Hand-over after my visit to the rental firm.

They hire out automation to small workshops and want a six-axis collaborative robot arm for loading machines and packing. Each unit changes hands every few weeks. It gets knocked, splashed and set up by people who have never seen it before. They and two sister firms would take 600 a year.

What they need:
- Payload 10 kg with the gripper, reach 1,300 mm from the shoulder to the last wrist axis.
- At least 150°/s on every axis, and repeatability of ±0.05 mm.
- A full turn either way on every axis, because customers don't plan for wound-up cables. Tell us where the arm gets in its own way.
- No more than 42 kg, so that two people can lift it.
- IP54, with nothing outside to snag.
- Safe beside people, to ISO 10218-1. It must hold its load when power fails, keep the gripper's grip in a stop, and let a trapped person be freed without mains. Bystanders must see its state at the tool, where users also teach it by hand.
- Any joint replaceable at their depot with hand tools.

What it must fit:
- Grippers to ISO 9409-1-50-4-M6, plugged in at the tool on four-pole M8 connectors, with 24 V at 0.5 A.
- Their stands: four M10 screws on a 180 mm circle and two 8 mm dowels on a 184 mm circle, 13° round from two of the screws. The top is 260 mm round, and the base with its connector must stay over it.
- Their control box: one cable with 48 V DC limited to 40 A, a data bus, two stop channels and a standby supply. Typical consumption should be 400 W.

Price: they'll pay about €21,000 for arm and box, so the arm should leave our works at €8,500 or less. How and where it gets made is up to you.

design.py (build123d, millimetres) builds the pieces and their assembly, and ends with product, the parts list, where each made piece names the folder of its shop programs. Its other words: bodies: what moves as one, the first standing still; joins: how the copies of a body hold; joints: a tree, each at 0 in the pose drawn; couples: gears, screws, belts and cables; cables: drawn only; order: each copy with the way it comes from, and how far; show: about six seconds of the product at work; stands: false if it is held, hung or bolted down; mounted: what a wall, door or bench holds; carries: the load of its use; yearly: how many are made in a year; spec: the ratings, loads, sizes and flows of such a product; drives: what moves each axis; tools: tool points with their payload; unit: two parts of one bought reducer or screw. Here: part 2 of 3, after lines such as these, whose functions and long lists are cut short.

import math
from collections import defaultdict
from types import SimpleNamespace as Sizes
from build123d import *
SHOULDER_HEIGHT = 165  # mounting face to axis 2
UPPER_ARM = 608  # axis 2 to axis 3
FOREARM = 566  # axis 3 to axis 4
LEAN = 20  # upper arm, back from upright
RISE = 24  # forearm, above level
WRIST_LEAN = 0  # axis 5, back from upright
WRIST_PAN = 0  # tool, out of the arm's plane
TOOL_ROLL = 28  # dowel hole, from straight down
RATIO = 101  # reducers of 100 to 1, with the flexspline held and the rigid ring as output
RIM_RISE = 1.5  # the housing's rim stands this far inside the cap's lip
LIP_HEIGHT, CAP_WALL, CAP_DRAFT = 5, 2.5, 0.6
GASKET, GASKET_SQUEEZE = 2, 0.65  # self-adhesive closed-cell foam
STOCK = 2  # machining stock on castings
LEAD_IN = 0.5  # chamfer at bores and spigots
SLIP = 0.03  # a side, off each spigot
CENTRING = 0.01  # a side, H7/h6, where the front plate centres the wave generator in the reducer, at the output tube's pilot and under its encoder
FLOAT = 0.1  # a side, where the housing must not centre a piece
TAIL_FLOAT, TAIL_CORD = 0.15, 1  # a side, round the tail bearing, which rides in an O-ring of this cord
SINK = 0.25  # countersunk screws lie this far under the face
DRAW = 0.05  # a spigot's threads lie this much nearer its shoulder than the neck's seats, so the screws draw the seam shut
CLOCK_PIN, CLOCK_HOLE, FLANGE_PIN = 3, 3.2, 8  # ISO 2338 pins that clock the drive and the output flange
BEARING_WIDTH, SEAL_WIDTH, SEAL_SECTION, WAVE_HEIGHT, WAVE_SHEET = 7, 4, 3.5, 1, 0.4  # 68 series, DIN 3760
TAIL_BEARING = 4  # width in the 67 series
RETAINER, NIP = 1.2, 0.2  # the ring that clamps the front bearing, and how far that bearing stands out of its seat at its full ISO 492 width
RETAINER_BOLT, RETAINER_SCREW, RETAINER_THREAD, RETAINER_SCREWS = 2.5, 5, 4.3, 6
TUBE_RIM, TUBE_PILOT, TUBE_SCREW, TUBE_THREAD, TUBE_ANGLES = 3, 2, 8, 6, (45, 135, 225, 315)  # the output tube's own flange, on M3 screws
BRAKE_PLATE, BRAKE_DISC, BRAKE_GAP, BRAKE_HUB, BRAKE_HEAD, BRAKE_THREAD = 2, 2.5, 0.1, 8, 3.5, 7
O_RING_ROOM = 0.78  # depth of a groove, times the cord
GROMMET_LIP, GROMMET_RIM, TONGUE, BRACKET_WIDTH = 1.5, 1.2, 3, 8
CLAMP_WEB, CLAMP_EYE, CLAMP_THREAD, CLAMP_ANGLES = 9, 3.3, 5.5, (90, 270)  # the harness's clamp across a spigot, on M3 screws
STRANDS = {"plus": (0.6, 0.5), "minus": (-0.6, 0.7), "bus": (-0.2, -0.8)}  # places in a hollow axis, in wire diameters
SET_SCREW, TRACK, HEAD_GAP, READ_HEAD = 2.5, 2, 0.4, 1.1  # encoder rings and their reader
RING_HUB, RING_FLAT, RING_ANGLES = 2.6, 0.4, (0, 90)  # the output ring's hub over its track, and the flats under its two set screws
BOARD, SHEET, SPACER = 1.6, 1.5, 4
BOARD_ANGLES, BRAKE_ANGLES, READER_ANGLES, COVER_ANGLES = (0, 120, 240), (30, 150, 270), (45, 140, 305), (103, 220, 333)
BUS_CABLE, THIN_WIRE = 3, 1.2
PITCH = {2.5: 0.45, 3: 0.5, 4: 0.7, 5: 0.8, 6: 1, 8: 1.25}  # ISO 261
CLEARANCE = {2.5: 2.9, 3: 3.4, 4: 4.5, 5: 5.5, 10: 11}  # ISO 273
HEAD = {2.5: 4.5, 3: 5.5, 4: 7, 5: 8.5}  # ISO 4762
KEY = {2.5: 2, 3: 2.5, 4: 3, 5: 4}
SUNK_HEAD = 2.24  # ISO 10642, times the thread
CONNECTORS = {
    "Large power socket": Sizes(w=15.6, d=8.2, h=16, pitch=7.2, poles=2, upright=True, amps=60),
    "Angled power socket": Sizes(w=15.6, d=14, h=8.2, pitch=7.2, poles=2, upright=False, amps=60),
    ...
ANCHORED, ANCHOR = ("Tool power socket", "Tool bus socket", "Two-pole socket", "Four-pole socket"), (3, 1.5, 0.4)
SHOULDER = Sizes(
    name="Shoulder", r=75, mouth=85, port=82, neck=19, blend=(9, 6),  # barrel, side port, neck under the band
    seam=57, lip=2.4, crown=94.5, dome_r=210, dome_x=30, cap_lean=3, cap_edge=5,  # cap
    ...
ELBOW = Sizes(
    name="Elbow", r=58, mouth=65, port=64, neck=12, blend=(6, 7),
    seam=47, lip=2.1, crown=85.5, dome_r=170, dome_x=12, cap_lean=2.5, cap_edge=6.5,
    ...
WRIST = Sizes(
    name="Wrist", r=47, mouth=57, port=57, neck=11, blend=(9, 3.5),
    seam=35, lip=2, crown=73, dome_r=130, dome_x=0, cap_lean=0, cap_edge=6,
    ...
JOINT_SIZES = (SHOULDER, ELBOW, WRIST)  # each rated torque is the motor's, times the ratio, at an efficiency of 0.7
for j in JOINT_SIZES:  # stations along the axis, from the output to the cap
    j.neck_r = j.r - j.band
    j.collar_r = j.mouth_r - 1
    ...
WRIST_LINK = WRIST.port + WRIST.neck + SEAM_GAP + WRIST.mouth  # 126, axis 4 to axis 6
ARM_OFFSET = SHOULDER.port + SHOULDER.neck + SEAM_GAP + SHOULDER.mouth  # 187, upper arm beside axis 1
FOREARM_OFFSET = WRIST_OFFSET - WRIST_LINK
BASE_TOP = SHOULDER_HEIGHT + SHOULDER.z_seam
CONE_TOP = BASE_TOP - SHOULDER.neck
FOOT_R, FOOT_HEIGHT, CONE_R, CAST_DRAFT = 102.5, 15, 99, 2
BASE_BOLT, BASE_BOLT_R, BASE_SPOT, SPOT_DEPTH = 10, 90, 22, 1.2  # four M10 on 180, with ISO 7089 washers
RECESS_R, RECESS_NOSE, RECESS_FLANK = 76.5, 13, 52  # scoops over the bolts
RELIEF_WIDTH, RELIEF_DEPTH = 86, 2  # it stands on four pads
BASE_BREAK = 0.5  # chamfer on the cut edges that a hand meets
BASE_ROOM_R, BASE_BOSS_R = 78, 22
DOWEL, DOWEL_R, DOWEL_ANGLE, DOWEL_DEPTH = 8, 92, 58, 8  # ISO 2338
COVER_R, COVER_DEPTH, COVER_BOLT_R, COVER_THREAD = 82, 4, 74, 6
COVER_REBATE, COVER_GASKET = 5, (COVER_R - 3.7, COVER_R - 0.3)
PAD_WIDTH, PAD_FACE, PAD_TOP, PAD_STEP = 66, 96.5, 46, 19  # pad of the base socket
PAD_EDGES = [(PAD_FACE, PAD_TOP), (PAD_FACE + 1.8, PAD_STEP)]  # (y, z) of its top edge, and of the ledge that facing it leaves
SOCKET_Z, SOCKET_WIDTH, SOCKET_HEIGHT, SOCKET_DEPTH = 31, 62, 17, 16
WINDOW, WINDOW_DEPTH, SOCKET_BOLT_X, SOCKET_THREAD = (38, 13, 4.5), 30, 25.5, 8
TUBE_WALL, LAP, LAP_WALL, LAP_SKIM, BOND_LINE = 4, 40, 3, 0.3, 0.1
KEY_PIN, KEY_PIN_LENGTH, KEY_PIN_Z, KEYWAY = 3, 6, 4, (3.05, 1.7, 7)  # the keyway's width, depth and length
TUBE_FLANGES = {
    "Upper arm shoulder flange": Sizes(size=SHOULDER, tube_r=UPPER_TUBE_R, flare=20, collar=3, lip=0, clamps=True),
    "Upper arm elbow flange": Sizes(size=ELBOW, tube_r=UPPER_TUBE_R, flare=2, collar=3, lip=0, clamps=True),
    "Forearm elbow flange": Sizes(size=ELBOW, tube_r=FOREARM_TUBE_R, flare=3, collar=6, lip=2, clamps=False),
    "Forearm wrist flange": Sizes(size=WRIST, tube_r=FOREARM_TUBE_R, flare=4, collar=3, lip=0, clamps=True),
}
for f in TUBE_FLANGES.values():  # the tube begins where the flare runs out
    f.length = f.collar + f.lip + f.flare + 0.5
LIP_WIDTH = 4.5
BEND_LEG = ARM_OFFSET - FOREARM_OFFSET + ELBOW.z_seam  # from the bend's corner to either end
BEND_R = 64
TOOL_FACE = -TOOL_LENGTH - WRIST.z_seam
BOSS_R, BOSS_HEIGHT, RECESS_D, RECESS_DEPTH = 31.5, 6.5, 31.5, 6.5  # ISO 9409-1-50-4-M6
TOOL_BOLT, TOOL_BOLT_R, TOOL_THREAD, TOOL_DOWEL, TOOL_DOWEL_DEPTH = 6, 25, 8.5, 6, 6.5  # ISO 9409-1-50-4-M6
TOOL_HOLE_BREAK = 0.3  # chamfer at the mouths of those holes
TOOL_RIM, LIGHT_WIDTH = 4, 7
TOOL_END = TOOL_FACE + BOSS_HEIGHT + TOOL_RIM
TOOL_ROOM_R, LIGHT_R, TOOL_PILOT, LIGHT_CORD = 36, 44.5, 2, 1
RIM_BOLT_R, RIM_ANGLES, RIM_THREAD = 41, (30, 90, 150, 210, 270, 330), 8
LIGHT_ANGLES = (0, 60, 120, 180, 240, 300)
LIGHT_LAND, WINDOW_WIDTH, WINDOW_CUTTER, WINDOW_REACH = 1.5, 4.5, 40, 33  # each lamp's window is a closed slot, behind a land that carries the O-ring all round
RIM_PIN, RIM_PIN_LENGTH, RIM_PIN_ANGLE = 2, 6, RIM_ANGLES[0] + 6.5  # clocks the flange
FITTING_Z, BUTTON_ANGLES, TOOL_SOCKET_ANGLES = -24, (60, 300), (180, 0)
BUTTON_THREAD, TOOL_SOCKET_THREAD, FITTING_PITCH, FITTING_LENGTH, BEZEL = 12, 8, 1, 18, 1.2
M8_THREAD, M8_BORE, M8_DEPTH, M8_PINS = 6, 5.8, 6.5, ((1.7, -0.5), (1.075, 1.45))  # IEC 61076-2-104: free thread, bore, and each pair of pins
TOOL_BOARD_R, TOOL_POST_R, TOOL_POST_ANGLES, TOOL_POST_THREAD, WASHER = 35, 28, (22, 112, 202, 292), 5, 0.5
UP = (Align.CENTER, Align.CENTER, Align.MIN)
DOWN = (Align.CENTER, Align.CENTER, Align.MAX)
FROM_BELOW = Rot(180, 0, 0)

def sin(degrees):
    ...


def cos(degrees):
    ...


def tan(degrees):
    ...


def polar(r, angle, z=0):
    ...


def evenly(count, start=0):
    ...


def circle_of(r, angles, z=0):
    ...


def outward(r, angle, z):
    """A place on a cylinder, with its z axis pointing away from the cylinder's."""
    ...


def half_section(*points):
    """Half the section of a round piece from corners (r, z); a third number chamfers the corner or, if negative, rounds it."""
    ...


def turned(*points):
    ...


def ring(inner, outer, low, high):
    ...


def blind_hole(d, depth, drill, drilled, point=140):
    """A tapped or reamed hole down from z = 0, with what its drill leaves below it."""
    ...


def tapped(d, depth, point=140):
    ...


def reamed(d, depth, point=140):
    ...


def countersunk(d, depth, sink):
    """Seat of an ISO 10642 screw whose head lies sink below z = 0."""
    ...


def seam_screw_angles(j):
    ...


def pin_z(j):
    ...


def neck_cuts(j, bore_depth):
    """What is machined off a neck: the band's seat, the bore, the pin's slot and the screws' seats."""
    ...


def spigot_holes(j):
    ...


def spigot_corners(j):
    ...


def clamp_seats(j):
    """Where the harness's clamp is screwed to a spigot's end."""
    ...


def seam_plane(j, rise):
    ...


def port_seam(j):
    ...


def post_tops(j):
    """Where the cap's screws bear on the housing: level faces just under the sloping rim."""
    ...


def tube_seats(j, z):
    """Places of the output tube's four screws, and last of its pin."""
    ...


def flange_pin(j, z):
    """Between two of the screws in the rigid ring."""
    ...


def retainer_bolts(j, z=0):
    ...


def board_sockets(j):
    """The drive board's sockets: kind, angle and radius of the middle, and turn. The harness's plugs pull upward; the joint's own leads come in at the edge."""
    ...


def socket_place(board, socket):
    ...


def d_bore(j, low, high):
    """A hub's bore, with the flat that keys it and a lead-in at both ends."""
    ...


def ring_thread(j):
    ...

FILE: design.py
def make_roller_inner_ring(j):
    """With its crossed rollers as one ridge"""
    middle, roller = j.z_races + j.races / 2, j.races / 5
    with BuildPart() as race:
        revolve(half_section((j.teeth_r + 3, j.z_races), (j.ring_r, j.z_races), (j.ring_r, middle - roller), (j.ring_r + roller, middle), (j.ring_r, middle + roller),
                             (j.ring_r, j.z_brim - 0.5), (j.teeth_r + 3, j.z_brim - 0.5)), Axis.Z)
    return race.part


def make_roller_outer_ring(j):
    middle, roller, bore = j.z_races + j.races / 2, j.races / 5, j.ring_r + 0.1
    with BuildPart() as race:
        revolve(half_section((bore, j.z_races + 0.5), (bore + 1, j.z_races), (j.gear_r - SLIP, j.z_races), (j.gear_r - SLIP, j.z_brim), (bore, j.z_brim),
                             (bore, middle + roller), (bore + roller, middle), (bore, middle - roller)), Axis.Z)
        with Locations(circle_of(j.gear_bolt_r, evenly(12, 15), j.z_brim)):
            Hole(CLEARANCE[j.bolt] / 2, j.races)
    return race.part


def make_wave_generator(j):
    """The oval cam in its flexible bearing, drawn round"""
    outer, end = j.teeth_r - 1.05, j.z_cam + j.teeth
    with BuildPart() as cam:
        add(ring(0, outer, j.z_cam, end))
        for z in (j.z_cam, end - 1):  # the balls' track
            add(ring(0.82 * outer, 0.95 * outer, z, z + 1), mode=Mode.SUBTRACT)
        add(d_bore(j, j.z_cam, end), mode=Mode.SUBTRACT)
    return cam.part


def make_circlip(j):
    with BuildPart() as clip:
        with BuildSketch():
            with Locations((0.04 * j.hub_r, 0)):
                Circle(1.22 * j.hub_r)
            with Locations((-j.hub_r - 1.5, 2.6), (-j.hub_r - 1.5, -2.6)):
                Circle(2.2)
                Circle(0.9, mode=Mode.SUBTRACT)
            Circle(j.clip_r, mode=Mode.SUBTRACT)
            Rectangle(2 * j.hub_r, 1.5, align=(Align.MAX, Align.CENTER), mode=Mode.SUBTRACT)
        extrude(amount=j.clip)
    return clip.part


def make_stator_stack(j):
    with BuildPart() as stack:
        with BuildSketch(Plane.XY.offset(j.z_stack)):
            Circle(j.stator_r)
            Circle(j.gap_r, mode=Mode.SUBTRACT)
            with PolarLocations(j.gap_r, 18):  # slot mouths
                Rectangle(2.4, 1.2, mode=Mode.SUBTRACT)
        extrude(amount=j.stack)
    return stack.part


def make_stator_windings(j):
    inner, outer, top = j.gap_r + 1.3, j.stator_r - 2, j.z_stack + j.stack
    with BuildPart() as windings:
        revolve(half_section((inner, j.z_stack - j.turns, 1.2), (outer, j.z_stack - j.turns, 1.2), (outer, j.z_stack), (inner, j.z_stack)), Axis.Z)
        revolve(half_section((inner, top), (outer, top), (outer, top + j.turns, 1.2), (inner, top + j.turns, 1.2)), Axis.Z)
    return windings.part


def make_magnet_ring(j):
    outer = j.gap_r - 0.6
    with BuildPart() as rotor:
        with BuildSketch(Plane.XY.offset(j.z_stack - 2)):
            Circle(outer)
            Circle(j.rotor_r, mode=Mode.SUBTRACT)
            with PolarLocations(outer, 20):  # gaps between the magnets
                Rectangle(4, 0.5, mode=Mode.SUBTRACT)
        extrude(amount=j.stack + 4)
    return rotor.part


def make_bearing_inner_ring(bore, outside, width):
    land, middle, ball = bore + 0.32 * (outside - bore), width / 2, width / 6
    return turned((bore, 0, 0.2), (land, 0), (land, middle - ball), (land - 0.6 * ball, middle), (land, middle + ball), (land, width), (bore, width, 0.2))


def make_bearing_outer_ring(bore, outside, width):
    """With its shields, and its balls as one ridge"""
    inner, shield, middle, ball = bore + 0.32 * (outside - bore) + 0.02, outside - 0.3 * (outside - bore), width / 2, width / 6
    return turned((inner, 0.4), (shield, 0.4), (shield, 0), (outside, 0, 0.2), (outside, width, 0.2), (shield, width), (shield, width - 0.4),
                  (inner, width - 0.4), (inner, middle + ball), (inner - 0.6 * ball, middle), (inner, middle - ball))


def wave_washer_radii(j):
    return j.bearing_r - 1.9, j.bearing_r - 0.2


def make_wave_washer(j):
    """At its working height."""
    wave = (WAVE_HEIGHT - WAVE_SHEET) / 2
    edges = [Edge.make_spline([polar(r, a, wave + wave * cos(j.waves * a)) for a in evenly(12 * j.waves)], periodic=True) for r in wave_washer_radii(j)]
    with BuildPart() as washer:
        extrude(Face.make_surface_from_curves(*edges), amount=WAVE_SHEET, dir=(0, 0, 1))
    return washer.part


def make_shaft_seal(lip, outer):
    """The lip faces the reducer's grease, at z = 0."""
    return turned((outer - 1, 0), (outer, 0, 0.3), (outer, SEAL_WIDTH - 0.2), (lip + 2.2, SEAL_WIDTH - 0.2), (lip + 0.8, SEAL_WIDTH - 1), (lip, 1.2), (lip + 0.7, 0.4), (lip + 1.5, 0.6), (lip + 1.6, 2.6), (outer - 1, 2.6))


def make_o_ring(bore, cord):
    with BuildPart() as seal:
        Torus((bore + cord) / 2, cord / 2)
    return seal.part


def make_brake_body(j):
    """Friction plate, armature, springs and coil, drawn released."""
    bore, pocket, plate, armature = j.hub_r + 3, j.post_r - 3.5, j.z_disc - BRAKE_GAP, j.z_disc + BRAKE_DISC + BRAKE_GAP
    with BuildPart() as body:
        revolve(half_section((j.bearing_r, j.z_brake, 0.3), (j.brake_r, j.z_brake, 0.3), (j.brake_r, plate), (j.brake_r - 0.8, plate), (j.brake_r - 0.8, armature), (j.brake_r, armature),
                             (j.brake_r, j.z_brake_back, LEAD_IN), (bore, j.z_brake_back), (bore, armature), (pocket, armature), (pocket, plate), (j.bearing_r, plate)), Axis.Z)
        with Locations(circle_of(j.post_r, BRAKE_ANGLES, j.z_brake_back)):
            CounterBoreHole(CLEARANCE[3] / 2, 3, BRAKE_HEAD, j.brake)
        with Locations(circle_of(j.post_r, COVER_ANGLES, j.z_brake_back)):
            Hole(3 / 2, BRAKE_THREAD)
    return body.part


def make_brake_disc(j):
    """Slides on the shaft's flat, so that it finds its own place between plate and armature."""
    with BuildPart() as rotor:
        add(ring(0, j.hub_r + 2.5, j.z_hub, j.z_hub + BRAKE_HUB))
        add(ring(0, j.post_r - 4.5, j.z_disc, j.z_disc + BRAKE_DISC))
        add(d_bore(j, j.z_hub, j.z_hub + BRAKE_HUB), mode=Mode.SUBTRACT)
    return rotor.part


def ring_screws(j):
    """The tips of the set screws, each on a flat: one in the motor encoder's ring, and two in the output encoder's.
    Neither ring has a shoulder: a gauge on the motor case's step draws both to their gap under the cover's heads, as measured, and the screws then lock them."""
    return outward(j.hub_r - j.flat, 0, j.z_tail - 1.5), [outward(j.tube_r - RING_FLAT, a, j.z_track + TRACK + RING_HUB / 2) for a in RING_ANGLES]


def make_motor_encoder_ring(j):
    bore, inner, outer, low, top = j.hub_r, j.tube_r + 7, j.tube_r + 13, j.z_brake_back + 0.4, j.z_track + TRACK
    with BuildPart() as encoder:
        revolve(half_section((bore, j.z_tail - 6, 0.3), (j.hub_r + 2, j.z_tail - 6), (j.hub_r + 2, low), (outer, low), (outer, top), (inner, top),
                             (inner, j.z_tail + 1), (bore, j.z_tail + 1)), Axis.Z)
        with Locations(ring_screws(j)[0]):
            Cylinder(SET_SCREW / 2, outer, align=UP, mode=Mode.SUBTRACT)
    return encoder.part


def make_output_encoder_ring(j):
    bore, hub, outer, track = j.tube_r + CENTRING, j.tube_r + 2.6, j.tube_r + 6.5, j.z_track + TRACK
    with BuildPart() as encoder:
        revolve(half_section((bore, j.z_track, 0.3), (outer, j.z_track), (outer, track), (hub, track), (hub, track + RING_HUB + 0.3), (bore, track + RING_HUB + 0.3)), Axis.Z)
        with Locations(ring_screws(j)[1]):
            Cylinder(SET_SCREW / 2, 4, align=UP, mode=Mode.SUBTRACT)
    return encoder.part


def make_encoder_reader(j):
    """A ring-shaped board, centred by the cover's skirt. Two heads face the output's track, so that runout cancels, and one the motor's."""
    outer, bore = j.skirt_r - FLOAT, j.tail_bearing_r + 0.5
    with BuildPart() as reader:
        add(ring(bore, outer, 0, BOARD))
        with Locations(circle_of(j.post_r, BOARD_ANGLES + READER_ANGLES + COVER_ANGLES, BOARD)):
            Hole(CLEARANCE[3] / 2)
        with Locations([Rot(0, 0, board_sockets(j)["brake"][1]) * Pos(x, 0) for x in (-bore - 1.75, bore + 1.75, j.tube_r + 10)]):
            Box(3.5, 4, READ_HEAD, align=DOWN)
        with Locations(Rot(0, 0, board_sockets(j)["encoder"][1]) * Pos(outer - 3, 0)):
            Box(5, 10, 2, align=DOWN)
    return reader.part


def make_gap_pad(j):
    """At its working height."""
    with BuildPart() as pad:
        Box(*j.pad, SPACER, align=UP)
    return pad.part


def make_grommet(j, wire):
    """Grips the three strands. Each hollow axis has one at the board and one on its output, and the strands twist between the two."""
    groove, rim = j.grommet_r + 0.1, j.grommet_r + GROMMET_RIM
    with BuildPart() as grommet:
        revolve(half_section((0, -GROMMET_LIP), (rim, -GROMMET_LIP, 0.7), (rim, 0), (groove, 0), (groove, SHEET), (rim, SHEET), (rim, SHEET + GROMMET_LIP, 0.7), (0, SHEET + GROMMET_LIP)), Axis.Z)
        for name, (x, y) in STRANDS.items():
            with Locations((x * wire, y * wire)):
                Hole((BUS_CABLE if name == "bus" else wire) / 2)
    return grommet.part


def anchor_places(c):
    return [(0, side * (c.w + ANCHOR[1]) / 2) for side in (1, -1)]


def make_connector(kind):
    """Socket and plug; the cable leaves upward or toward +x."""
    c = CONNECTORS[kind]
    with BuildPart() as mated:
        if c.upright:
            Box(c.d, c.w, 0.6 * c.h, align=UP)
            Box(c.d - 0.8, c.w - 0.8, c.h, align=UP)
        else:
            with Locations((-0.2 * c.d, 0, 0)):
                Box(0.6 * c.d, c.w, c.h, align=UP)
            with Locations((0, 0, 0.4)):
                Box(c.d, c.w - 0.8, c.h - 0.8, align=UP)
        chamfer(mated.edges().filter_by(Axis.Z).group_by(Axis.X)[0].sort_by(Axis.Y)[0], 0.4)  # the key
        if kind in ANCHORED:
            with Locations(anchor_places(c)):
                Box(*ANCHOR, align=UP)
    return mated.part


# ================================================================ fasteners
def hex_socket(across, top, depth):
    with BuildPart() as key:
        with BuildSketch(Plane.XY.offset(top)):
            RegularPolygon(across / 2, 6, major_radius=False)
        extrude(amount=-depth)
    return key.part


def make_cap_screw(d, length):
    with BuildPart() as screw:
        revolve(half_section((0, -length), (d / 2, -length, 0.12 * d), (d / 2, 0), (HEAD[d] / 2, 0), (HEAD[d] / 2, d, 0.1 * d), (0, d)), Axis.Z)
        add(hex_socket(KEY[d], d, 0.55 * d), mode=Mode.SUBTRACT)
    return screw.part


def make_sunk_screw(d, length):
    head = SUNK_HEAD * d / 2
    with BuildPart() as screw:
        revolve(half_section((0, -length), (d / 2, -length, 0.1 * d), (d / 2, d / 2 - head), (head, 0), (0, 0)), Axis.Z)
        add(hex_socket(KEY[d] - 0.5 - 0.5 * (d > 4), 0, 0.44 * d), mode=Mode.SUBTRACT)
    return screw.part


def make_button_screw(d, length):
    """ISO 7380."""
    r, height, key = {2.5: (2.35, 1.4, 1.5), 3: (2.85, 1.65, 2)}[d]
    with BuildPart() as screw:
        revolve(half_section((0, -length), (d / 2, -length, 0.12 * d), (d / 2, 0), (r, 0), (r, 0.24 * height), (0.77 * r, 0.73 * height), (0.45 * r, height), (0, height)), Axis.Z)
        add(hex_socket(key, height, d / 3), mode=Mode.SUBTRACT)
    return screw.part


def make_pin(d, length):
    return turned((0, 0), (d / 2, 0, 0.1 * d), (d / 2, length, 0.1 * d), (0, length))


def make_set_screw(length):
    """ISO 4026, with its tip at z = -length."""
    with BuildPart() as screw:
        revolve(half_section((0, -length), (SET_SCREW / 2, -length, 0.3), (SET_SCREW / 2, 0), (0, 0)), Axis.Z)
        add(hex_socket(1.3, 0, 0.39 * length), mode=Mode.SUBTRACT)
    return screw.part


# ================================================================ base
def base_bolts(z=0):
    return circle_of(BASE_BOLT_R, evenly(4, 45), z)


def recess_outline(z):
    """A rounded vee that opens outward and widens upward by the draft."""
    nose = RECESS_NOSE + (z - FOOT_HEIGHT) * tan(CAST_DRAFT)
    tip = RECESS_R + RECESS_NOSE - nose / sin(RECESS_FLANK)
    with BuildSketch() as vee:
        Polygon((tip, 0), (115, (tip - 115) * tan(RECESS_FLANK)), (115, (115 - tip) * tan(RECESS_FLANK)), align=None)
        fillet(vee.vertices().sort_by(Axis.X)[0], nose)
    return Pos(0, 0, z) * vee.sketch


def base_skin(stock=0):
    j, draft = SHOULDER, tan(CAST_DRAFT)
    with BuildPart() as scoop:
        loft([recess_outline(FOOT_HEIGHT), recess_outline(CONE_TOP + 5)], ruled=True)
    with BuildPart() as skin:
        revolve(half_section((0, -stock), (FOOT_R + stock * draft, -stock), (FOOT_R - FOOT_HEIGHT * draft, FOOT_HEIGHT, -1), (CONE_R, FOOT_HEIGHT), (j.r, CONE_TOP),
                             (j.r - (j.neck + stock) * draft, BASE_TOP + stock), (0, BASE_TOP + stock)), Axis.Z)
        for levels in (((FOOT_HEIGHT, PAD_FACE + 2), (PAD_TOP, PAD_FACE + 0.8)), ((PAD_TOP, j.r + 11), (CONE_TOP - 0.5, j.r + 1.5))):
            for z, face in levels:  # the socket's pad, and the slope above it
                with BuildSketch(Plane.XY.offset(z)):
                    with Locations((0, face)):
                        RectangleRounded(PAD_WIDTH + (PAD_TOP - z) * 2 * draft, face - 50, 2, align=(Align.CENTER, Align.MAX))
            loft(ruled=True)
        add(turned((CONE_R + 1.6, FOOT_HEIGHT), (2 * FOOT_R, FOOT_HEIGHT), (2 * FOOT_R, PAD_TOP), (CONE_R + 0.5, PAD_TOP)), mode=Mode.SUBTRACT)  # the pad's corners stay on the foot
        with PolarLocations(0, 4, 45):
            add(scoop.part, mode=Mode.SUBTRACT)
    return skin.part


def base_room():
    """Open from below, with a boss behind each scoop"""
    narrow, draft = SHOULDER.spigot_r - STOCK, tan(CAST_DRAFT)
    with BuildPart() as room:
        revolve(half_section((0, -STOCK), (BASE_ROOM_R, -STOCK), (BASE_ROOM_R - 40 * draft, 40 - STOCK, -10), (narrow, CONE_TOP - 2, -10), (narrow - 25 * draft, BASE_TOP + STOCK), (0, BASE_TOP + STOCK)), Axis.Z)
        with PolarLocations(BASE_BOLT_R, 4, 45):
            add(turned((0, -5), (BASE_BOSS_R, -5), (BASE_BOSS_R + 80 * draft, 75), (0, 75)), mode=Mode.SUBTRACT)
    return room.part


BASE_SEAM = Pos(0, 0, BASE_TOP)
SOCKET_SEAT = Location(Plane((0, PAD_FACE, SOCKET_Z), x_dir=(1, 0, 0), z_dir=(0, 1, 0)))


def make_base():
    with BuildPart() as base:
        add(base_skin())
        add(base_room(), mode=Mode.SUBTRACT)
        add([BASE_SEAM * cut for cut in neck_cuts(SHOULDER, SHOULDER.neck + 8)], mode=Mode.SUBTRACT)
        for turn in (0, 90):
            Box(RELIEF_WIDTH, 3 * FOOT_R, 2 * RELIEF_DEPTH, rotation=(0, 0, turn), mode=Mode.SUBTRACT)
        Cylinder(COVER_R, COVER_DEPTH, align=UP, mode=Mode.SUBTRACT)
        add(ring(COVER_R - COVER_REBATE, COVER_R, COVER_DEPTH, COVER_DEPTH + GASKET - GASKET_SQUEEZE), mode=Mode.SUBTRACT)
        with Locations(base_bolts(FOOT_HEIGHT - SPOT_DEPTH)):
            Cylinder(CLEARANCE[BASE_BOLT] / 2, FOOT_HEIGHT, align=DOWN, mode=Mode.SUBTRACT)
            Cylinder(BASE_SPOT / 2, 5, align=UP, mode=Mode.SUBTRACT)
        with Locations(base_bolts(FOOT_HEIGHT - BASE_BREAK)):
            Cone(BASE_SPOT / 2, BASE_SPOT / 2 + 2 * BASE_BREAK, 2 * BASE_BREAK, align=UP, mode=Mode.SUBTRACT)
        add([p * FROM_BELOW * reamed(DOWEL, DOWEL_DEPTH) for p in circle_of(DOWEL_R, evenly(2, DOWEL_ANGLE))], mode=Mode.SUBTRACT)
        add([p * FROM_BELOW * tapped(3, COVER_THREAD) for p in circle_of(COVER_BOLT_R, evenly(4, 45), COVER_DEPTH)], mode=Mode.SUBTRACT)
        with Locations((0, PAD_FACE, PAD_STEP)):
            Box(PAD_WIDTH + 10, 10, PAD_TOP, align=(Align.CENTER, Align.MIN, Align.MIN), mode=Mode.SUBTRACT)
        with BuildSketch(Plane(SOCKET_SEAT)):
            RectangleRounded(*WINDOW)
        extrude(amount=-WINDOW_DEPTH, mode=Mode.SUBTRACT)
        add([SOCKET_SEAT * Pos(x, 0, 0) * tapped(3, SOCKET_THREAD) for x in (-SOCKET_BOLT_X, SOCKET_BOLT_X)], mode=Mode.SUBTRACT)
        pads, reliefs = base.faces().filter_by(Plane.XY).group_by(Axis.Z)[:2]
        chamfer(pads.edges() + [e for e in reliefs.edges().filter_by(GeomType.CIRCLE) if e.radius > BASE_BOLT_R], BASE_BREAK)
        with BuildSketch(Plane.YZ):  # the edges over and under the socket
            with Locations(PAD_EDGES):
                Polygon((-2 * BASE_BREAK, BASE_BREAK), (BASE_BREAK, -2 * BASE_BREAK), (BASE_BREAK, BASE_BREAK), align=None)
        extrude(amount=PAD_WIDTH / 2, both=True, mode=Mode.SUBTRACT)
    return base.part


def base_cover_outline():
    with BuildSketch() as outline:
        Circle(COVER_R - 0.4)
        with Locations(circle_of(COVER_BOLT_R, evenly(4, 45))):
            Circle(CLEARANCE[3] / 2, mode=Mode.SUBTRACT)
    return outline.sketch


def make_base_cover():
    with BuildPart() as cover:
        extrude(base_cover_outline(), amount=SHEET)
    return cover.part


def make_base_gasket():
    with BuildPart() as gasket:
        add(ring(*COVER_GASKET, 0, GASKET))
    return gasket.part


SOCKET_TAIL, SOCKET_PINS = 10, (-10, -2, 9)  # plus, minus and bus


def make_base_socket():
    with BuildPart() as socket:
        with BuildSketch():
            RectangleRounded(SOCKET_WIDTH, SOCKET_HEIGHT, 2)
        extrude(amount=SOCKET_DEPTH)
        fillet(socket.faces().sort_by(Axis.Z)[-1].edges(), 1)
        with BuildSketch():
            RectangleRounded(WINDOW[0] - 1, WINDOW[1] - 1, WINDOW[2])
        extrude(amount=-SOCKET_TAIL)
        with BuildSketch(Plane.XY.offset(SOCKET_DEPTH)):
            RectangleRounded(WINDOW[0], WINDOW[1], 2)
            with Locations([(x, 0) for x in SOCKET_PINS[:2]]):
                Circle(2, mode=Mode.SUBTRACT)
            with Locations((SOCKET_PINS[2], 0)):
                with GridLocations(4, 4, 3, 2):
                    Circle(0.8, mode=Mode.SUBTRACT)
        extrude(amount=-9, mode=Mode.SUBTRACT)
        with Locations([(x, 0, SOCKET_DEPTH) for x in (-SOCKET_BOLT_X, SOCKET_BOLT_X)]):
            CounterBoreHole(CLEARANCE[3] / 2, 3, SOCKET_DEPTH - 10)
    return socket.part


# ================================================================ tubes and elbow bend
def lap_radius(tube_r):
    return tube_r - TUBE_WALL + LAP_SKIM


def tube_flange_section(name):
    """In the seam's frame."""
    f, j = TUBE_FLANGES[name], TUBE_FLANGES[name].size
    pilot, wide, lip_r = lap_radius(f.tube_r) - BOND_LINE, j.spigot_r - j.rim, f.tube_r + LIP_WIDTH
    bore = pilot - LAP_WALL
    cone = [(bore, wide - bore - 4), (wide, -4)] if wide > bore else [(bore, f.length + bore - wide), (wide, f.length)]
    lip = [(lip_r, f.collar), (lip_r, f.collar + f.lip, -1)] if f.lip else []
    return half_section(*spigot_corners(j), (j.r, 0, 0.2), (j.r, f.collar, -f.collar / 3), *lip, (f.tube_r, f.collar + f.lip, -f.flare), (f.tube_r, f.length), (pilot, f.length),
                        (pilot, f.length + LAP, 1), (bore, f.length + LAP, LEAD_IN), *cone)


def key_pin_seat(name):
    f = TUBE_FLANGES[name]
    return outward(lap_radius(f.tube_r) - BOND_LINE, 0, f.length + KEY_PIN_Z)


def make_tube_flange(name):
    f = TUBE_FLANGES[name]
    with BuildPart() as flange:
        revolve(tube_flange_section(name), Axis.Z)
        add(spigot_holes(f.size), mode=Mode.SUBTRACT)
        with Locations(key_pin_seat(name)):
            Hole(KEY_PIN / 2, 2 * KEY_PIN_LENGTH)
        if f.clamps:
            add([p * tapped(3, CLAMP_THREAD, 118) for p in clamp_seats(f.size)], mode=Mode.SUBTRACT)
    return flange.part


def link_tube_section(r, length):
    bore, lap, depth = r - TUBE_WALL, lap_radius(r), LAP + 1
    return half_section((lap, 0, LEAD_IN), (r, 0), (r, length), (lap, length, LEAD_IN), (lap, length - depth), (bore, length - depth - 1), (bore, depth + 1), (lap, depth))


def make_link_tube(r, length):
    width, depth, reach = KEYWAY
    with BuildPart() as tube:
        revolve(link_tube_section(r, length), Axis.Z)
        with Locations((0, 0, 0), (0, 0, length)):
            Box(lap_radius(r) + depth, width, 2 * reach, align=(Align.MIN, Align.CENTER, Align.CENTER), mode=Mode.SUBTRACT)
    return tube.part


BEND_SEAMS = (Location(Plane((0, 0, BEND_LEG), x_dir=(-1, 0, 0), z_dir=(0, 0, 1))), Location(Plane((BEND_LEG, 0, 0), x_dir=(0, 0, -1), z_dir=(1, 0, 0))))


def bend_pipe(r, leg):
    """A quarter turn of radius r with the same leg on both ends; the legs run along +z and +x."""
    with BuildPart() as pipe:
        with BuildSketch(Plane.XY.offset(BEND_R)):
            Circle(r)
        revolve(axis=Axis((BEND_R, 0, BEND_R), (0, -1, 0)), revolution_arc=90)
        add([seam * leg for seam in BEND_SEAMS])
    return pipe.part


def bend_skin(stock=0):
    return bend_pipe(ELBOW.r, ring(0, ELBOW.r, BEND_R - BEND_LEG, stock))


def bend_room():
    wide, narrow = ELBOW.r - ELBOW.wall - 0.5, ELBOW.spigot_r - STOCK
    return bend_pipe(wide, turned((0, BEND_R - BEND_LEG), (wide, BEND_R - BEND_LEG), (narrow, -ELBOW.neck), (narrow, 10), (0, 10)))


def make_elbow_bend():
    with BuildPart() as bend:
        add(bend_skin())
        add(bend_room(), mode=Mode.SUBTRACT)
        add([seam * cut for seam in BEND_SEAMS for cut in neck_cuts(ELBOW, ELBOW.neck + 5)], mode=Mode.SUBTRACT)
    return bend.part


# ================================================================ tool end
def tool_body_section():
    j, light = WRIST, TOOL_END + LIGHT_WIDTH
    return half_section((TOOL_ROOM_R, TOOL_END, LEAD_IN), (LIGHT_R, TOOL_END, 0.3), (LIGHT_R, light), (j.r, light, 0.3), (j.r, -j.neck, 0.3), (j.neck_r, -j.neck),
                        (j.neck_r, 0), (j.spigot_r, 0, LEAD_IN), (j.spigot_r, -j.neck - 5), (TOOL_ROOM_R, -j.neck - 5, LEAD_IN))


def tool_fittings():
    """Thread and angle of the two buttons and the two tool sockets."""
    return [(BUTTON_THREAD, a) for a in BUTTON_ANGLES] + [(TOOL_SOCKET_THREAD, a) for a in TOOL_SOCKET_ANGLES]


RIM_PIN_SEAT = Pos(polar(RIM_BOLT_R, RIM_PIN_ANGLE, TOOL_END))
RIM_PIN_PROUD, RIM_PIN_HOLE = 2, 2.05


def make_tool_body():
    j = WRIST
    with BuildPart() as body:
        revolve(tool_body_section(), Axis.Z)
        add(neck_cuts(j, j.neck)[2:], mode=Mode.SUBTRACT)
        add([p * FROM_BELOW * tapped(3, RIM_THREAD) for p in circle_of(RIM_BOLT_R, RIM_ANGLES, TOOL_END)], mode=Mode.SUBTRACT)
        add(RIM_PIN_SEAT * FROM_BELOW * reamed(RIM_PIN, RIM_PIN_LENGTH - RIM_PIN_PROUD + 0.2), mode=Mode.SUBTRACT)
        with Locations(circle_of(WINDOW_REACH + WINDOW_CUTTER / 2, LIGHT_ANGLES, TOOL_END + LIGHT_LAND)):  # the lamps' windows
            Cylinder(WINDOW_CUTTER / 2, WINDOW_WIDTH, align=UP, mode=Mode.SUBTRACT)
        for d, angle in tool_fittings():
            add(outward(j.r, angle, FITTING_Z) * turned((0, 1), (d / 2 + BEZEL + 1, 1), (d / 2, -BEZEL), (d / 2, -13), (0, -13)), mode=Mode.SUBTRACT)
    return body.part


def light_ring_section():
    """Clamped between two O-rings, each in a rebate."""
    low, high, bore, rebate = TOOL_END + 0.05, TOOL_END + LIGHT_WIDTH - 0.05, LIGHT_R + 0.1, LIGHT_R + 1.3 * LIGHT_CORD
    front, rear = TOOL_END + O_RING_ROOM * LIGHT_CORD, TOOL_END + LIGHT_WIDTH - O_RING_ROOM * LIGHT_CORD
    return half_section((bore, front), (rebate, front), (rebate, low), (WRIST.r, low, 0.2), (WRIST.r, high, 0.2), (rebate, high), (rebate, rear), (bore, rear))


def make_light_ring():
    with BuildPart() as light:
        revolve(light_ring_section(), Axis.Z)
    return light.part

def tool_flange_section():
    rim, floor, pilot = TOOL_FACE + BOSS_HEIGHT, TOOL_FACE + RECESS_DEPTH, TOOL_ROOM_R - SLIP
    return half_section((0, floor), (RECESS_D / 2, floor), (RECESS_D / 2, TOOL_FACE, LEAD_IN), (BOSS_R - 0.01, TOOL_FACE, LEAD_IN), (BOSS_R - 0.01, rim), (WRIST.r, rim, LEAD_IN),
                        (WRIST.r, TOOL_END, 0.2), (pilot, TOOL_END), (pilot, TOOL_END + TOOL_PILOT, LEAD_IN), (0, TOOL_END + TOOL_PILOT))


def make_tool_flange():
    with BuildPart() as flange:
        revolve(tool_flange_section(), Axis.Z)
        add([p * FROM_BELOW * tapped(TOOL_BOLT, TOOL_THREAD) for p in circle_of(TOOL_BOLT_R, evenly(4, 45), TOOL_FACE)], mode=Mode.SUBTRACT)
        add(Pos(TOOL_BOLT_R, 0, TOOL_FACE) * FROM_BELOW * reamed(TOOL_DOWEL, TOOL_DOWEL_DEPTH), mode=Mode.SUBTRACT)
        chamfer([e for e in flange.faces().sort_by(Axis.Z)[0].edges() if e.radius < RECESS_D / 2], TOOL_HOLE_BREAK)
        add([p * FROM_BELOW * countersunk(3, TOOL_RIM + 0.5, SINK) for p in circle_of(RIM_BOLT_R, RIM_ANGLES, TOOL_FACE + BOSS_HEIGHT)], mode=Mode.SUBTRACT)
        add([p * tapped(3, TOOL_POST_THREAD) for p in circle_of(TOOL_POST_R, TOOL_POST_ANGLES, TOOL_END + TOOL_PILOT)], mode=Mode.SUBTRACT)
        add(RIM_PIN_SEAT * blind_hole(RIM_PIN_HOLE, RIM_PIN_PROUD, RIM_PIN_HOLE, RIM_PIN_PROUD + 0.3), mode=Mode.SUBTRACT)
    return flange.part


def make_tool_board():
    with BuildPart() as board:
        with BuildSketch():
            Circle(TOOL_BOARD_R)
            with Locations(circle_of(TOOL_POST_R, TOOL_POST_ANGLES)):
                Circle(1.6, mode=Mode.SUBTRACT)
        extrude(amount=BOARD)
    return board.part


def make_button():
    r = BUTTON_THREAD / 2
    return turned((0, -FITTING_LENGTH), (r - 1, -FITTING_LENGTH), (r - 1, -13), (r, -12), (r, -BEZEL), (r + BEZEL, 0), (r + BEZEL, 0.5, 0.3), (r - 0.8, 0.5), (r - 0.8, -0.5), (r - 1.2, -0.5), (r - 1.2, 0.8, 0.4), (0, 0.8))


def make_tool_socket():
    """IEC 61076-2-104, M8, four poles, whose uneven places key the plug."""
    r, bezel = TOOL_SOCKET_THREAD / 2, 0.8
    top = bezel + M8_THREAD
    with BuildPart() as socket:
        revolve(half_section((0, -FITTING_LENGTH), (r - 0.8, -FITTING_LENGTH), (r - 0.8, -13), (r, -12), (r, -BEZEL), (r + BEZEL, 0), (r + BEZEL, bezel, 0.3), (r, bezel), (r, top, 0.3),
                             (M8_BORE / 2, top), (M8_BORE / 2, top - M8_DEPTH), (0, top - M8_DEPTH)), Axis.Z)
        with Locations([(side * x, y, top - M8_DEPTH) for x, y in M8_PINS for side in (-1, 1)]):
            Cylinder(0.5, 5, align=UP)
    return socket.part


# ================================================================ the arm's frames
def frame(origin, x, z):
    return Location(Plane(origin, x_dir=x, z_dir=z))


def at(place, point=(0, 0, 0)):
    return (place * Pos(point)).position


def way(place, direction=(0, 0, 1)):
    return at(place, direction) - at(place)


ASIDE = Vector(-1, 0, 0)
ALONG_ARM = Vector(0, sin(LEAN), cos(LEAN))
ALONG_FOREARM = Vector(0, -cos(RISE), sin(RISE))
ALONG_WRIST = Vector(0, sin(WRIST_LEAN), cos(WRIST_LEAN))
ALONG_TOOL = Vector(0, -cos(WRIST_LEAN), sin(WRIST_LEAN)) * cos(WRIST_PAN) - ASIDE * sin(WRIST_PAN)
STAND = Rot(0, 0, 90)  # the base, with its socket on the side away from the arm
SOCKET = STAND * SOCKET_SEAT
J1 = frame((0, 0, SHOULDER_HEIGHT), -ASIDE, (0, 0, 1))
J2 = frame(at(J1) - ASIDE * ARM_OFFSET, ALONG_ARM, -ASIDE)
J3 = frame(at(J2) + ALONG_ARM * UPPER_ARM, -ALONG_ARM, -ASIDE)
BEND = frame(at(J3) + ASIDE * (ARM_OFFSET - FOREARM_OFFSET), ALONG_FOREARM, -ASIDE)
J4 = frame(at(BEND) + ALONG_FOREARM * FOREARM, -ALONG_FOREARM, ASIDE)
J5 = frame(at(J4) - ASIDE * WRIST_LINK, ASIDE, -ALONG_WRIST)
J6 = frame(at(J5) + ALONG_WRIST * WRIST_LINK, -ALONG_WRIST, -ALONG_TOOL)
TOOL = J6 * Pos(0, 0, WRIST.z_seam) * Rot(0, 0, TOOL_ROLL)

# Each axis: its size and frame, the links of its housing and of its output, the seam at its output, its cap, and its angle from the upright pose
AXES = [
    Sizes(name="base", size=SHOULDER, frame=J1, link="shoulder", output="base", seam=STAND * BASE_SEAM, cap="Base joint cap", angle=0),
    Sizes(name="shoulder", size=SHOULDER, frame=J2, link="upper arm", output="shoulder", seam=J1 * port_seam(SHOULDER), cap="Shoulder cap", angle=-LEAN),
    Sizes(name="elbow", size=ELBOW, frame=J3, link="upper arm", output="forearm", seam=BEND * BEND_SEAMS[0], cap="Elbow cap", angle=90 - RISE + LEAN),
    Sizes(name="wrist 1", size=WRIST, frame=J4, link="forearm", output="lower wrist", seam=J5 * port_seam(WRIST), cap="Wrist cap", angle=90 - RISE + WRIST_LEAN),
    Sizes(name="wrist 2", size=WRIST, frame=J5, link="lower wrist", output="upper wrist", seam=J6 * port_seam(WRIST), cap="Wrist cap", angle=90 - WRIST_PAN),
    Sizes(name="wrist 3", size=WRIST, frame=J6, link="upper wrist", output="tool", seam=TOOL, cap="Wrist cap", angle=TOOL_ROLL),
]
LINKS = ["base", "shoulder", "upper arm", "forearm", "lower wrist", "upper wrist", "tool"]

# ================================================================ list of pieces
GREY, GREEN = "#a9b2be", "#3f9b35"
PIECES = {}


def made(name, material, finish, folder=None):
    PIECES[name] = {"folder": (folder or name).lower().replace(" ", "_"), "material": material, "finish": finish}


def bought(name, sold_as, material, finish, grams, **more):
    PIECES[name] = {"bought": sold_as, "material": material, "finish": finish, "grams": grams, **more}


def standard(name, sold_as):
    PIECES[name] = {"bought": sold_as}


def threads(d, places, depth, male=False, pitch=None):
    return [{"male": male, "d": d, "pitch": pitch or PITCH[d], "from": tuple(at(p)), "to": tuple(at(p, (0, 0, depth)))} for p in places]


# The castings are heat treated to T6 before they are machined, which no step lists
# All screws are of grade 12.9 or 10.9 and carry a locking patch, which their names leave out
# Grams of: flexspline, rigid ring, inner and outer roller ring, wave generator; stack, windings, magnets; bearing; brake; tail bearing
GRAMS = {"Shoulder": (260, 470, 660, 1130, 400, 565, 320, 375, 40, 640, 7), "Elbow": (130, 220, 295, 555, 190, 280, 150, 220, 29, 360, 5), "Wrist": (62, 80, 90, 215, 55, 75, 55, 55, 22, 190, 3.5)}
TAIL_BEARINGS = {"Shoulder": 6706, "Elbow": 6704, "Wrist": 6702}
for j in JOINT_SIZES:
    n, g = j.name, GRAMS[j.name]
    made(f"{n} housing", "aluminium A356", f"{GREY} paint")
    made(f"{n} cap", "PC-ABS", f"{GREEN if j is ELBOW else GREY} plastic")
    made(f"{n} gasket", "foam", "black foam")
    made(f"{n} band", "rubber NBR", f"{GREEN} rubber")
    made(f"{n} slide ring", "PTFE", "white plastic")
    for piece in ("output flange", "output tube", "front plate", "motor case", "rear cover"):
        made(f"{n} {piece}", "aluminium 6061-T6", "aluminium")
    made(f"{n} motor shaft", "alloy steel 42CrMo4", "steel")
    made(f"{n} seal sleeve", "alloy steel 42CrMo4", "ground steel")
    made(f"{n} bearing retainer", "stainless steel 304", "steel")
    made(f"{n} cable sleeve", "acetal (POM)", "white plastic")
    made(f"{n} drive board", "FR4", "green")
    made(f"{n} cable bracket", "aluminium 5052-H32", "aluminium")
    made(f"{n} harness clamp", "aluminium 5052-H32", "aluminium")
    reducer = f"strain wave reducer, hat unit {j.size} with crossed roller bearing, 100 to 1, {j.peak} N m peak"
    bought(f"{n} flexspline", reducer, "alloy steel", "bright steel", g[0])
    bought(f"{n} rigid ring", reducer, "ductile iron", "grey steel", g[1], threads=threads(j.bolt, circle_of(j.ring_bolt_r, evenly(j.ring_screws), j.z_output), ring_thread(j)))
    bought(f"{n} roller inner ring", reducer, "bearing steel", "bright steel", g[2])
    bought(f"{n} roller outer ring", reducer, "bearing steel", "blackened steel", g[3])
    bought(f"{n} wave generator", reducer, "alloy steel", "bright steel", g[4])
    motor = f"frameless torque motor {2 * j.stator_r:g} x {j.stack}, bore {2 * j.rotor_r:g}, {j.motor_torque} N m, 48 V {j.motor_amps} A, {math.ceil(j.speed * RATIO / 600) * 100} rpm, with thermistor"
    bought(f"{n} stator stack", motor, "laminated silicon steel", "steel", g[5])
    bought(f"{n} stator windings", motor, "copper, potted", "copper", g[6])
    bought(f"{n} magnet ring", motor, "steel ring with neodymium magnets", "nickel", g[7])
    bearing = f"ball bearing 68{j.journal_r * 2 / 5:02.0f}-2Z, {2 * j.journal_r:g} x {2 * j.bearing_r:g} x {BEARING_WIDTH}"
    bought(f"{n} bearing inner ring", bearing, "bearing steel", "ground steel", round(0.35 * g[8]))
    bought(f"{n} bearing outer ring", bearing, "bearing steel", "ground steel", round(0.65 * g[8]))
    bearing = f"ball bearing {TAIL_BEARINGS[n]}-2Z, {2 * j.tail_r:g} x {2 * j.tail_bearing_r:g} x {TAIL_BEARING}"
    bought(f"{n} tail bearing inner ring", bearing, "bearing steel", "ground steel", round(0.35 * g[10], 1))
    bought(f"{n} tail bearing outer ring", bearing, "bearing steel", "ground steel", round(0.65 * g[10], 1))
    brake = f"spring-applied brake {j.brake_torque} N m, 48 V 10 W to lift, holds at 20 V 1.7 W, bore {2 * j.hub_r:g}, {2 * j.brake_r:g} x {j.brake}"
    bought(f"{n} brake body", brake, "mild steel S235", "zinc steel", round(0.88 * g[9]), threads=threads(3, circle_of(j.post_r, COVER_ANGLES, j.z_brake_back), -BRAKE_THREAD))
    bought(f"{n} brake disc", brake, "steel hub, aluminium disc with linings", "black", round(0.12 * g[9]))
    bought(f"{n} wave washer", f"narrow wave spring washer {2 * wave_washer_radii(j)[1]:g} x {WAVE_SHEET}, {j.waves} waves, free height 2, 70 N", "spring steel", "bright steel", round(j.bearing_r / 32, 1), flexible=True)
    bought(f"{n} circlip", f"shaft circlip DIN 471 {2 * j.hub_r:g} x {j.clip}", "spring steel", "blackened steel", round(j.hub_r * j.clip / 6, 1), flexible=True)
    bought(f"{n} shaft seal", f"rotary shaft seal {2 * j.track_r:g} x {2 * (j.track_r + SEAL_SECTION):g} x {SEAL_WIDTH}, FKM", "rubber FKM", "brown rubber", round(j.journal_r / 7, 1))
    bought(f"{n} nose seal", f"rotary shaft seal {2 * j.nose_r:g} x {2 * j.nose_seal_r:g} x {SEAL_WIDTH}, FKM", "rubber FKM", "brown rubber", round(j.nose_r / 7, 1))
    for piece, wire in [("grommet", j.axis_wire)] + [("port grommet", j.wire)] * (j.wire != j.axis_wire):
        bought(f"{n} {piece}", f"split strain-relief grommet for a hole of {2 * j.grommet_r:g} in {SHEET} sheet, gripping cables of {wire}, {wire} and {BUS_CABLE}", "rubber NBR", "black rubber", round(j.grommet_r ** 2 / 55, 1))
    motor_screw, output_screws = ring_screws(j)
    bought(f"{n} motor encoder ring", f"magnetic encoder ring on a set-screw hub, 17 bit, bore {2 * j.hub_r:g}", "stainless steel with a magnetised face", "black", round(3.2 * j.hub_r),
           threads=threads(SET_SCREW, [motor_screw * Pos(0, 0, j.flat)], j.tube_r + 13 - j.hub_r))
    bought(f"{n} output encoder ring", f"magnetic encoder ring on a set-screw hub, absolute 20 bit, bore {2 * j.tube_r:g}", "stainless steel with a magnetised face", "black", round(1.3 * j.tube_r),
           threads=threads(SET_SCREW, [p * Pos(0, 0, RING_FLAT) for p in output_screws], 3 - RING_FLAT))
    bought(f"{n} encoder reader", f"magnetic encoder reader for two rings, three heads, 3.3 V, two SSI ports, {2 * j.skirt_r:g} across", "glass-epoxy board", "green", round(j.post_r ** 2 / 85))
    bought(f"{n} gap pad", f"self-adhesive thermal gap pad {j.pad[0]} x {j.pad[1]} x {SPACER + 0.5}, 6 W/mK", "silicone", "#6f8fb5 rubber", round(math.prod(j.pad) / 70, 1))
    standard(f"{n} output O-ring", f"ORING {j.o_rings[0]}x{j.cord}")
    standard(f"{n} brim O-ring", f"ORING {j.o_rings[1]}x{j.cord}")
    standard(f"{n} tail O-ring", f"ORING {2 * j.tail_bearing_r:g}x{TAIL_CORD}")
    standard(f"{n} reducer screw", f"ISO4762 M{j.bolt}x{j.gear_screw}")
    standard(f"{n} flange screw", f"ISO4762 M{j.bolt}x{j.ring_screw}")
    standard(f"{n} seam screw", f"ISO10642 M{j.bolt}x{j.seam_screw}")
    standard(f"{n} seam pin", f"ISO2338 {j.pin}x{j.pin_length}")
    standard(f"{n} drive pin", f"ISO2338 {CLOCK_PIN}x{j.drive_pin}")
    standard(f"{n} brake screw", f"ISO4762 M3x{j.brake_screw}")
    standard(f"{n} cap screw", f"ISO4762 M{j.cap_bolt}x{j.cap_screw}")
made("Base joint cap", "PC-ABS", f"{GREEN} plastic", "Shoulder cap")
made("Base", "aluminium A356", f"{GREY} paint")
made("Base cover", "aluminium 5052-H32", "black paint")
made("Base gasket", "foam", "black foam")
made("Elbow bend", "aluminium A356", f"{GREY} paint")
for name in (*TUBE_FLANGES, "Upper arm tube", "Forearm tube"):
    made(name, "aluminium 6061-T6", f"{GREY} paint" if name == "Forearm elbow flange" else "aluminium")
made("Tool body", "aluminium 6061-T6", "black anodised")
made("Tool flange", "aluminium 6061-T6", "black anodised")
made("Light ring", "PC", "#14d8f0 plastic")
made("Tool board", "FR4", "green")
for name, c in CONNECTORS.items():
    bought(name, f"keyed board connector with its latching crimp plug, {c.poles} poles, pitch {c.pitch}, {c.amps} A, {'upright' if c.upright else 'right-angle'}, "
                 + ("surface-mount with two solder anchors" if name in ANCHORED else "through-hole"),
           "PA6 with gilt contacts", "yellow plastic" if c.amps > 2 else "white plastic", round(c.w * c.d * c.h / 500, 1))
bought("Spacer", f"solder-on board spacer M3 x {SPACER}, bore 3.2, outside 6", "tinned steel", "tin", 0.6)
bought("Base socket", "rectangular panel connector, 2 power poles 60 A and 6 signal poles, IP65, with gasket", "zinc die casting", f"{GREY} paint", 70)
bought("Button", "flush push button M12 x 1, 24 V 0.1 A, IP65", "stainless steel", "steel", 7, threads=threads(BUTTON_THREAD, [Pos(0, 0, -BEZEL)], BEZEL - 12, True, FITTING_PITCH))
bought("Tool socket", "M8 panel connector, 4 poles, 3 A, IP67", "nickel-plated brass", "nickel", 6, threads=threads(TOOL_SOCKET_THREAD, [Pos(0, 0, -BEZEL)], BEZEL - 12, True, FITTING_PITCH))
standard("Light O-ring", f"ORING {2 * LIGHT_R:g}x{LIGHT_CORD}")
standard("Flange pin", f"ISO2338 {CLOCK_PIN}x{FLANGE_PIN}")
standard("Key pin", f"ISO2338 {KEY_PIN}x{KEY_PIN_LENGTH}")
standard("Rim pin", f"ISO2338 {RIM_PIN}x{RIM_PIN_LENGTH}")
standard("Motor ring screw", f"ISO4026 M{SET_SCREW}x5")
standard("Output ring screw", f"ISO4026 M{SET_SCREW}x3")
standard("Retainer screw", f"ISO7380 M{RETAINER_BOLT}x{RETAINER_SCREW}")
standard("Tube screw", f"ISO4762 M3x{TUBE_SCREW}")
standard("Clamp screw", "ISO7380 M3x6")
standard("Cover screw", "ISO10642 M3x20")
standard("Spacer screw", "ISO7380 M3x10")
standard("Bracket screw", "ISO7380 M3x16")
standard("Board screw", "ISO7380 M3x6")
standard("Socket screw", "ISO4762 M3x16")
PIECES["Rim screw"] = {"bought": "ISO10642 M3x10", "finish": "bright steel"}
standard("Board washer", "NYLON M3")

# ================================================================ where each copy stands, and the order of assembly
PLACES, BODIES, JOINS = defaultdict(list), {link: [] for link in LINKS}, []


def place(piece, body, *places):
    """Enters copies of a piece on a body, and gives their names."""
    names = [f"{piece}-{len(PLACES[piece]) + k + 1}" for k in range(len(places))]
    PLACES[piece] += places
    BODIES.setdefault(body, []).extend(names)
    return names


def put(names, side=None, travel=40):
    return {"put": names} if side is None else {"put": names, "from": tuple(side), "travel": travel}


def subassembly(name, steps, side, travel):
    return [{"group": name, "steps": steps}, put([f"@{name}"], side, travel)]


def join(first, second, how):
    JOINS.extend([a, second[0], how] for a in first)


def seam_pin(j, seam, body, spigot):
    spot = seam * outward(j.spigot_r - j.pin_length / 2, 0, pin_z(j))
    pin = place(f"{j.name} seam pin", body, spot)
    join(pin, spigot, "press")
    return put(pin, way(spot), 15)


def clamp_frame(j, seam):
    """Where a seam's clamp and grommet lie, turned so that the bus cable comes out on the side of its lane."""
    return seam * Pos(0, 0, -j.neck - 1 - SHEET) * Rot(0, 0, 180)


def clamp_harness(j, seam, body, grommet="grommet"):
    """The clamp across a spigot, and the split grommet that goes round the harness in it."""
    spot, outside = clamp_frame(j, seam), -way(seam)
    clamp, grip = place(f"{j.name} harness clamp", body, spot), place(f"{j.name} {grommet}", body, spot)
    join(grip, clamp, "press")
    return [put(clamp, outside, 15), put(place("Clamp screw", body, *[seam * p * Pos(0, 0, SHEET) for p in clamp_seats(j)]), outside, 15), put(grip, outside, 10)]


def close_seam(j, seam, body):
    """The radial screws, crosswise, and the band that is stretched over them."""
    angles, steps = seam_screw_angles(j), []
    for k in range(j.seam_screws):
        spot = seam * outward(j.neck_r - SINK, angles[k // 2 + k % 2 * j.seam_screws // 2], j.screw_z + DRAW)
        steps.append(put(place(f"{j.name} seam screw", body, spot), way(spot), j.seam_screw + 5))
    return steps + [{"put": place(f"{j.name} band", body, seam), "in_place": "opened"}]


def board_with_sockets(piece, body, spot, sockets, under=(), over=()):
    """A board with what is soldered to it: its sockets, and the spacers under and over it."""
    board = place(piece, body, spot)
    fitted = [name for s in sockets.values() for name in place(s[0], body, socket_place(spot, s))] + list(over)
    join(fitted + list(under), board, "solder")
    return [put(board), put(fitted, way(spot), 25), *[put(under, -way(spot), 10)] * bool(under)]


def build_joint(axis):
    """Places all that one joint holds, and gives the steps that put it together.
    The drive is stacked on the bench and goes in from the mouth; brake, encoders and electrics follow from the cap's side."""
    j, here, label = axis.size, axis.frame, axis.name
    output, rotor = axis.seam * Pos(0, 0, -j.z_seam), f"{label} rotor"
    rear, front, through = way(here), -way(here), j.mouth + j.z_tube_end + 20
    lift = lambda z: here * Pos(0, 0, z)
    fixed = lambda piece, *spots: place(f"{j.name} {piece}", axis.link, *(spots or [here]))
    fast = lambda piece, spot=here: place(f"{j.name} {piece}", rotor, spot)
    slow = lambda piece, *spots: place(f"{j.name} {piece}", axis.output, *(spots or [output]))
    posts = lambda piece, z, angles, turn=Pos(): place(piece, axis.link, *[here * p * turn for p in circle_of(j.post_r, angles, z)])
    bearing = lambda z: fixed("bearing outer ring", lift(z)) + fast("bearing inner ring", lift(z))

    housing, case, plate, shaft = fixed("housing"), fixed("motor case"), fixed("front plate"), fast("motor shaft")
    stator, magnets, drive_pin = fixed("stator stack") + fixed("stator windings"), fast("magnet ring"), fixed("drive pin", here * Pos(j.gear_bolt_r, 0, j.z_drive_pin))
    front_bearing, rear_bearing, seal = bearing(j.z_front_bearing), bearing(j.z_rear_bearing), fixed("shaft seal", lift(j.z_front_bearing - SEAL_WIDTH))
    flexspline, cam, disc = fixed("flexspline"), fast("wave generator"), fast("brake disc")
    rigid_ring = slow("rigid ring")
    reducer = flexspline + fixed("roller outer ring") + slow("roller inner ring") + rigid_ring
    flange, tube, dowel = slow("output flange", axis.seam), slow("output tube"), place("Flange pin", axis.output, output * flange_pin(j, j.z_output - FLANGE_PIN / 2))
    sleeve, track, nose_seal = slow("cable sleeve"), fast("seal sleeve"), slow("nose seal", output * Pos(0, 0, j.z_nose_seal + SEAL_WIDTH - 0.2) * FROM_BELOW)
    *tube_screws, tube_pin = (output * p for p in tube_seats(j, j.z_tube))
    tube_dowel = place("Flange pin", axis.output, tube_pin * Pos(0, 0, -FLANGE_PIN))
    tail_bearing = fixed("tail bearing outer ring", lift(j.z_tail_bearing)) + slow("tail bearing inner ring", lift(j.z_tail_bearing))
    cover, pad = fixed("rear cover"), fixed("gap pad", here * Pos(j.pad_x, 0, j.z_cover))
    bracket, grommet = fixed("cable bracket", lift(j.z_bracket)), fixed("grommet", lift(j.z_bracket))
    motor_screw, output_screws = here * ring_screws(j)[0] * Pos(0, 0, 5), [output * tip * Pos(0, 0, 3) for tip in ring_screws(j)[1]]
    # Seals and pins are drawn at their nominal size, without the oversize that they are sold with
    for first, second, how in ((stator[:1], case, "glue"), (magnets, shaft, "glue"), (cam + track + front_bearing[1:] + rear_bearing[1:], shaft, "press"), (seal, plate, "press"), (drive_pin, case, "press"),
                               (tail_bearing[1:], tube, "press"), (sleeve, tube, "snap"), (nose_seal + dowel + tube_dowel, flange, "press"), (pad, cover, "glue"), (grommet, bracket, "press")):
        join(first, second, how)
    axis.motor, axis.gear, axis.grommet = [stator[0], magnets[0]], cam + (flexspline if LINKS.index(axis.link) > LINKS.index(axis.output) else rigid_ring), grommet
    drive = [
        put(case), put(drive_pin, front, 25), put(stator, front, 70), put(fixed("wave washer", lift(j.z_rear_bearing + BEARING_WIDTH)), front, 70),
        *subassembly(f"{label} rotor", [put(shaft), put(magnets, rear, 90), put(rear_bearing, rear, 50)], front, through),
        *subassembly(f"{label} front plate", [put(plate), put(seal, rear, 25), put(track, rear, 40), put(front_bearing, rear, 25), put(fixed("bearing retainer", lift(j.z_retainer)), rear, 15),
                                              put(place("Retainer screw", axis.link, *[here * p for p in retainer_bolts(j, j.z_retainer + RETAINER)]), rear, 15)], front, j.mouth),
        put(cam, front, 35), {"put": fast("circlip", lift(j.z_cam - j.clip)), "in_place": "opened"},
        *subassembly(f"{label} reducer", [put(reducer), put(fixed("brim O-ring", lift(j.z_plate - O_RING_ROOM * j.cord / 2)), rear, 10),
                                          put(slow("output O-ring", output * Pos(0, 0, j.z_output + O_RING_ROOM * j.cord / 2)), front, 10)], front, j.mouth)]
    board = board_with_sockets(f"{j.name} drive board", axis.link, lift(j.z_board), board_sockets(j),
                               posts("Spacer", j.z_cover, BOARD_ANGLES), posts("Spacer", j.z_board + BOARD, BOARD_ANGLES[1:]))
    return {"group": f"{label} joint", "steps": [
        put(housing),
        *subassembly(f"{label} drive", drive, front, through),
        put(fixed("reducer screw", *[here * p * FROM_BELOW for p in circle_of(j.gear_bolt_r, evenly(12, 15), j.z_races)]), front, j.gear_screw + 25),
        *subassembly(f"{label} output", [put(flange), put(nose_seal, rear, 10), put(dowel, rear, 10), put(tube_dowel, front, 25), seam_pin(j, axis.seam, axis.output, flange),
                                         put(slow("slide ring", axis.seam), rear, 15)], front, 30),
        put(slow("flange screw", *[axis.seam * p * FROM_BELOW for p in circle_of(j.ring_bolt_r, evenly(j.ring_screws), -j.floor)]), front, 45),
        put(tube, front, through + j.neck), put(place("Tube screw", axis.output, *tube_screws), front, 30),
        *clamp_harness(j, axis.seam, axis.output),
        put(fixed("brake body") + disc, rear, 85),
        put(fixed("brake screw", *[here * p for p in circle_of(j.post_r, BRAKE_ANGLES, j.z_brake_back - BRAKE_HEAD)]), rear, 80),
        put(fast("motor encoder ring"), rear, 60), put(place("Motor ring screw", rotor, motor_screw), way(motor_screw), 14),
        put(slow("output encoder ring"), rear, 60), *[put(place("Output ring screw", axis.output, spot), way(spot), 14) for spot in output_screws],
        put(tail_bearing, rear, 50), put(sleeve, rear, 50),
        *subassembly(f"{label} rear cover", [put(cover), {"put": fixed("tail O-ring", lift(j.z_tail_cord)), "in_place": "opened"}, put(fixed("encoder reader", lift(j.z_reader)), front, 45),
                                             put(posts("Board screw", j.z_reader, READER_ANGLES, FROM_BELOW), front, 45), put(pad, rear, 10)], rear, 85),
        put(posts("Cover screw", j.z_cover - SINK, COVER_ANGLES), rear, 60),
        *subassembly(f"{label} drive board", board, rear, 60),
        put(posts("Spacer screw", j.z_board + BOARD, BOARD_ANGLES[:1]), rear, 50),
        put(bracket, rear, 50),
        put(posts("Bracket screw", j.z_bracket + SHEET, BOARD_ANGLES[1:]), rear, 50)]}


def close_cap(axis):
    """The grommet goes round the plugged-in harness; the gasket is stuck in the cap."""
    j, here = axis.size, axis.frame
    cap, gasket = place(axis.cap, axis.link, here), place(f"{j.name} gasket", axis.link, here * Location(seam_plane(j, RIM_RISE)))
    join(gasket, cap, "glue")
    return [put(axis.grommet, way(here), 10),
            *subassembly(f"{axis.name} cap", [put(cap), put(gasket, -way(here), 20)], way(here), 70),
            put(place(f"{j.name} cap screw", axis.link, *[here * Pos(top + (0, 0, CAP_WALL)) for top in post_tops(j)]), way(here), 60)]


def build_tube(name, body, ends):
    """A tube with its two bonded flanges, and the harness's clamps in them; ends gives each flange's seam."""
    first, seam = ends[0]
    tube, bonding, fitting = place(name, body, seam * Pos(0, 0, TUBE_FLANGES[first].length)), [], []
    for piece, seam in ends:
        j, spot = TUBE_FLANGES[piece].size, seam * key_pin_seat(piece) * Pos(0, 0, KEYWAY[1] - 0.2 - KEY_PIN_LENGTH)
        flange, key = place(piece, body, seam), place("Key pin", body, spot)
        join(flange, tube, "glue")
        join(key, flange, "press")
        bonding += subassembly(piece.lower(), [put(flange), put(key, way(spot), 15), seam_pin(j, seam, body, flange)], -way(seam), LAP + 10)
        if TUBE_FLANGES[piece].clamps:
            fitting += clamp_harness(j, seam, body, "grommet" if j.wire == j.axis_wire else "port grommet")
    return {"group": name.lower(), "steps": [put(tube), *bonding, *fitting]}


def fit(group, side, j, seam, body):
    """Plugs a group onto what stands, and closes the seam."""
    return [group, put([f"@{group['group']}"], side, j.neck + 15), *close_seam(j, seam, body)]


def fit_joint(axis):
    return fit(build_joint(axis), way(axis.seam), axis.size, axis.seam, axis.output)
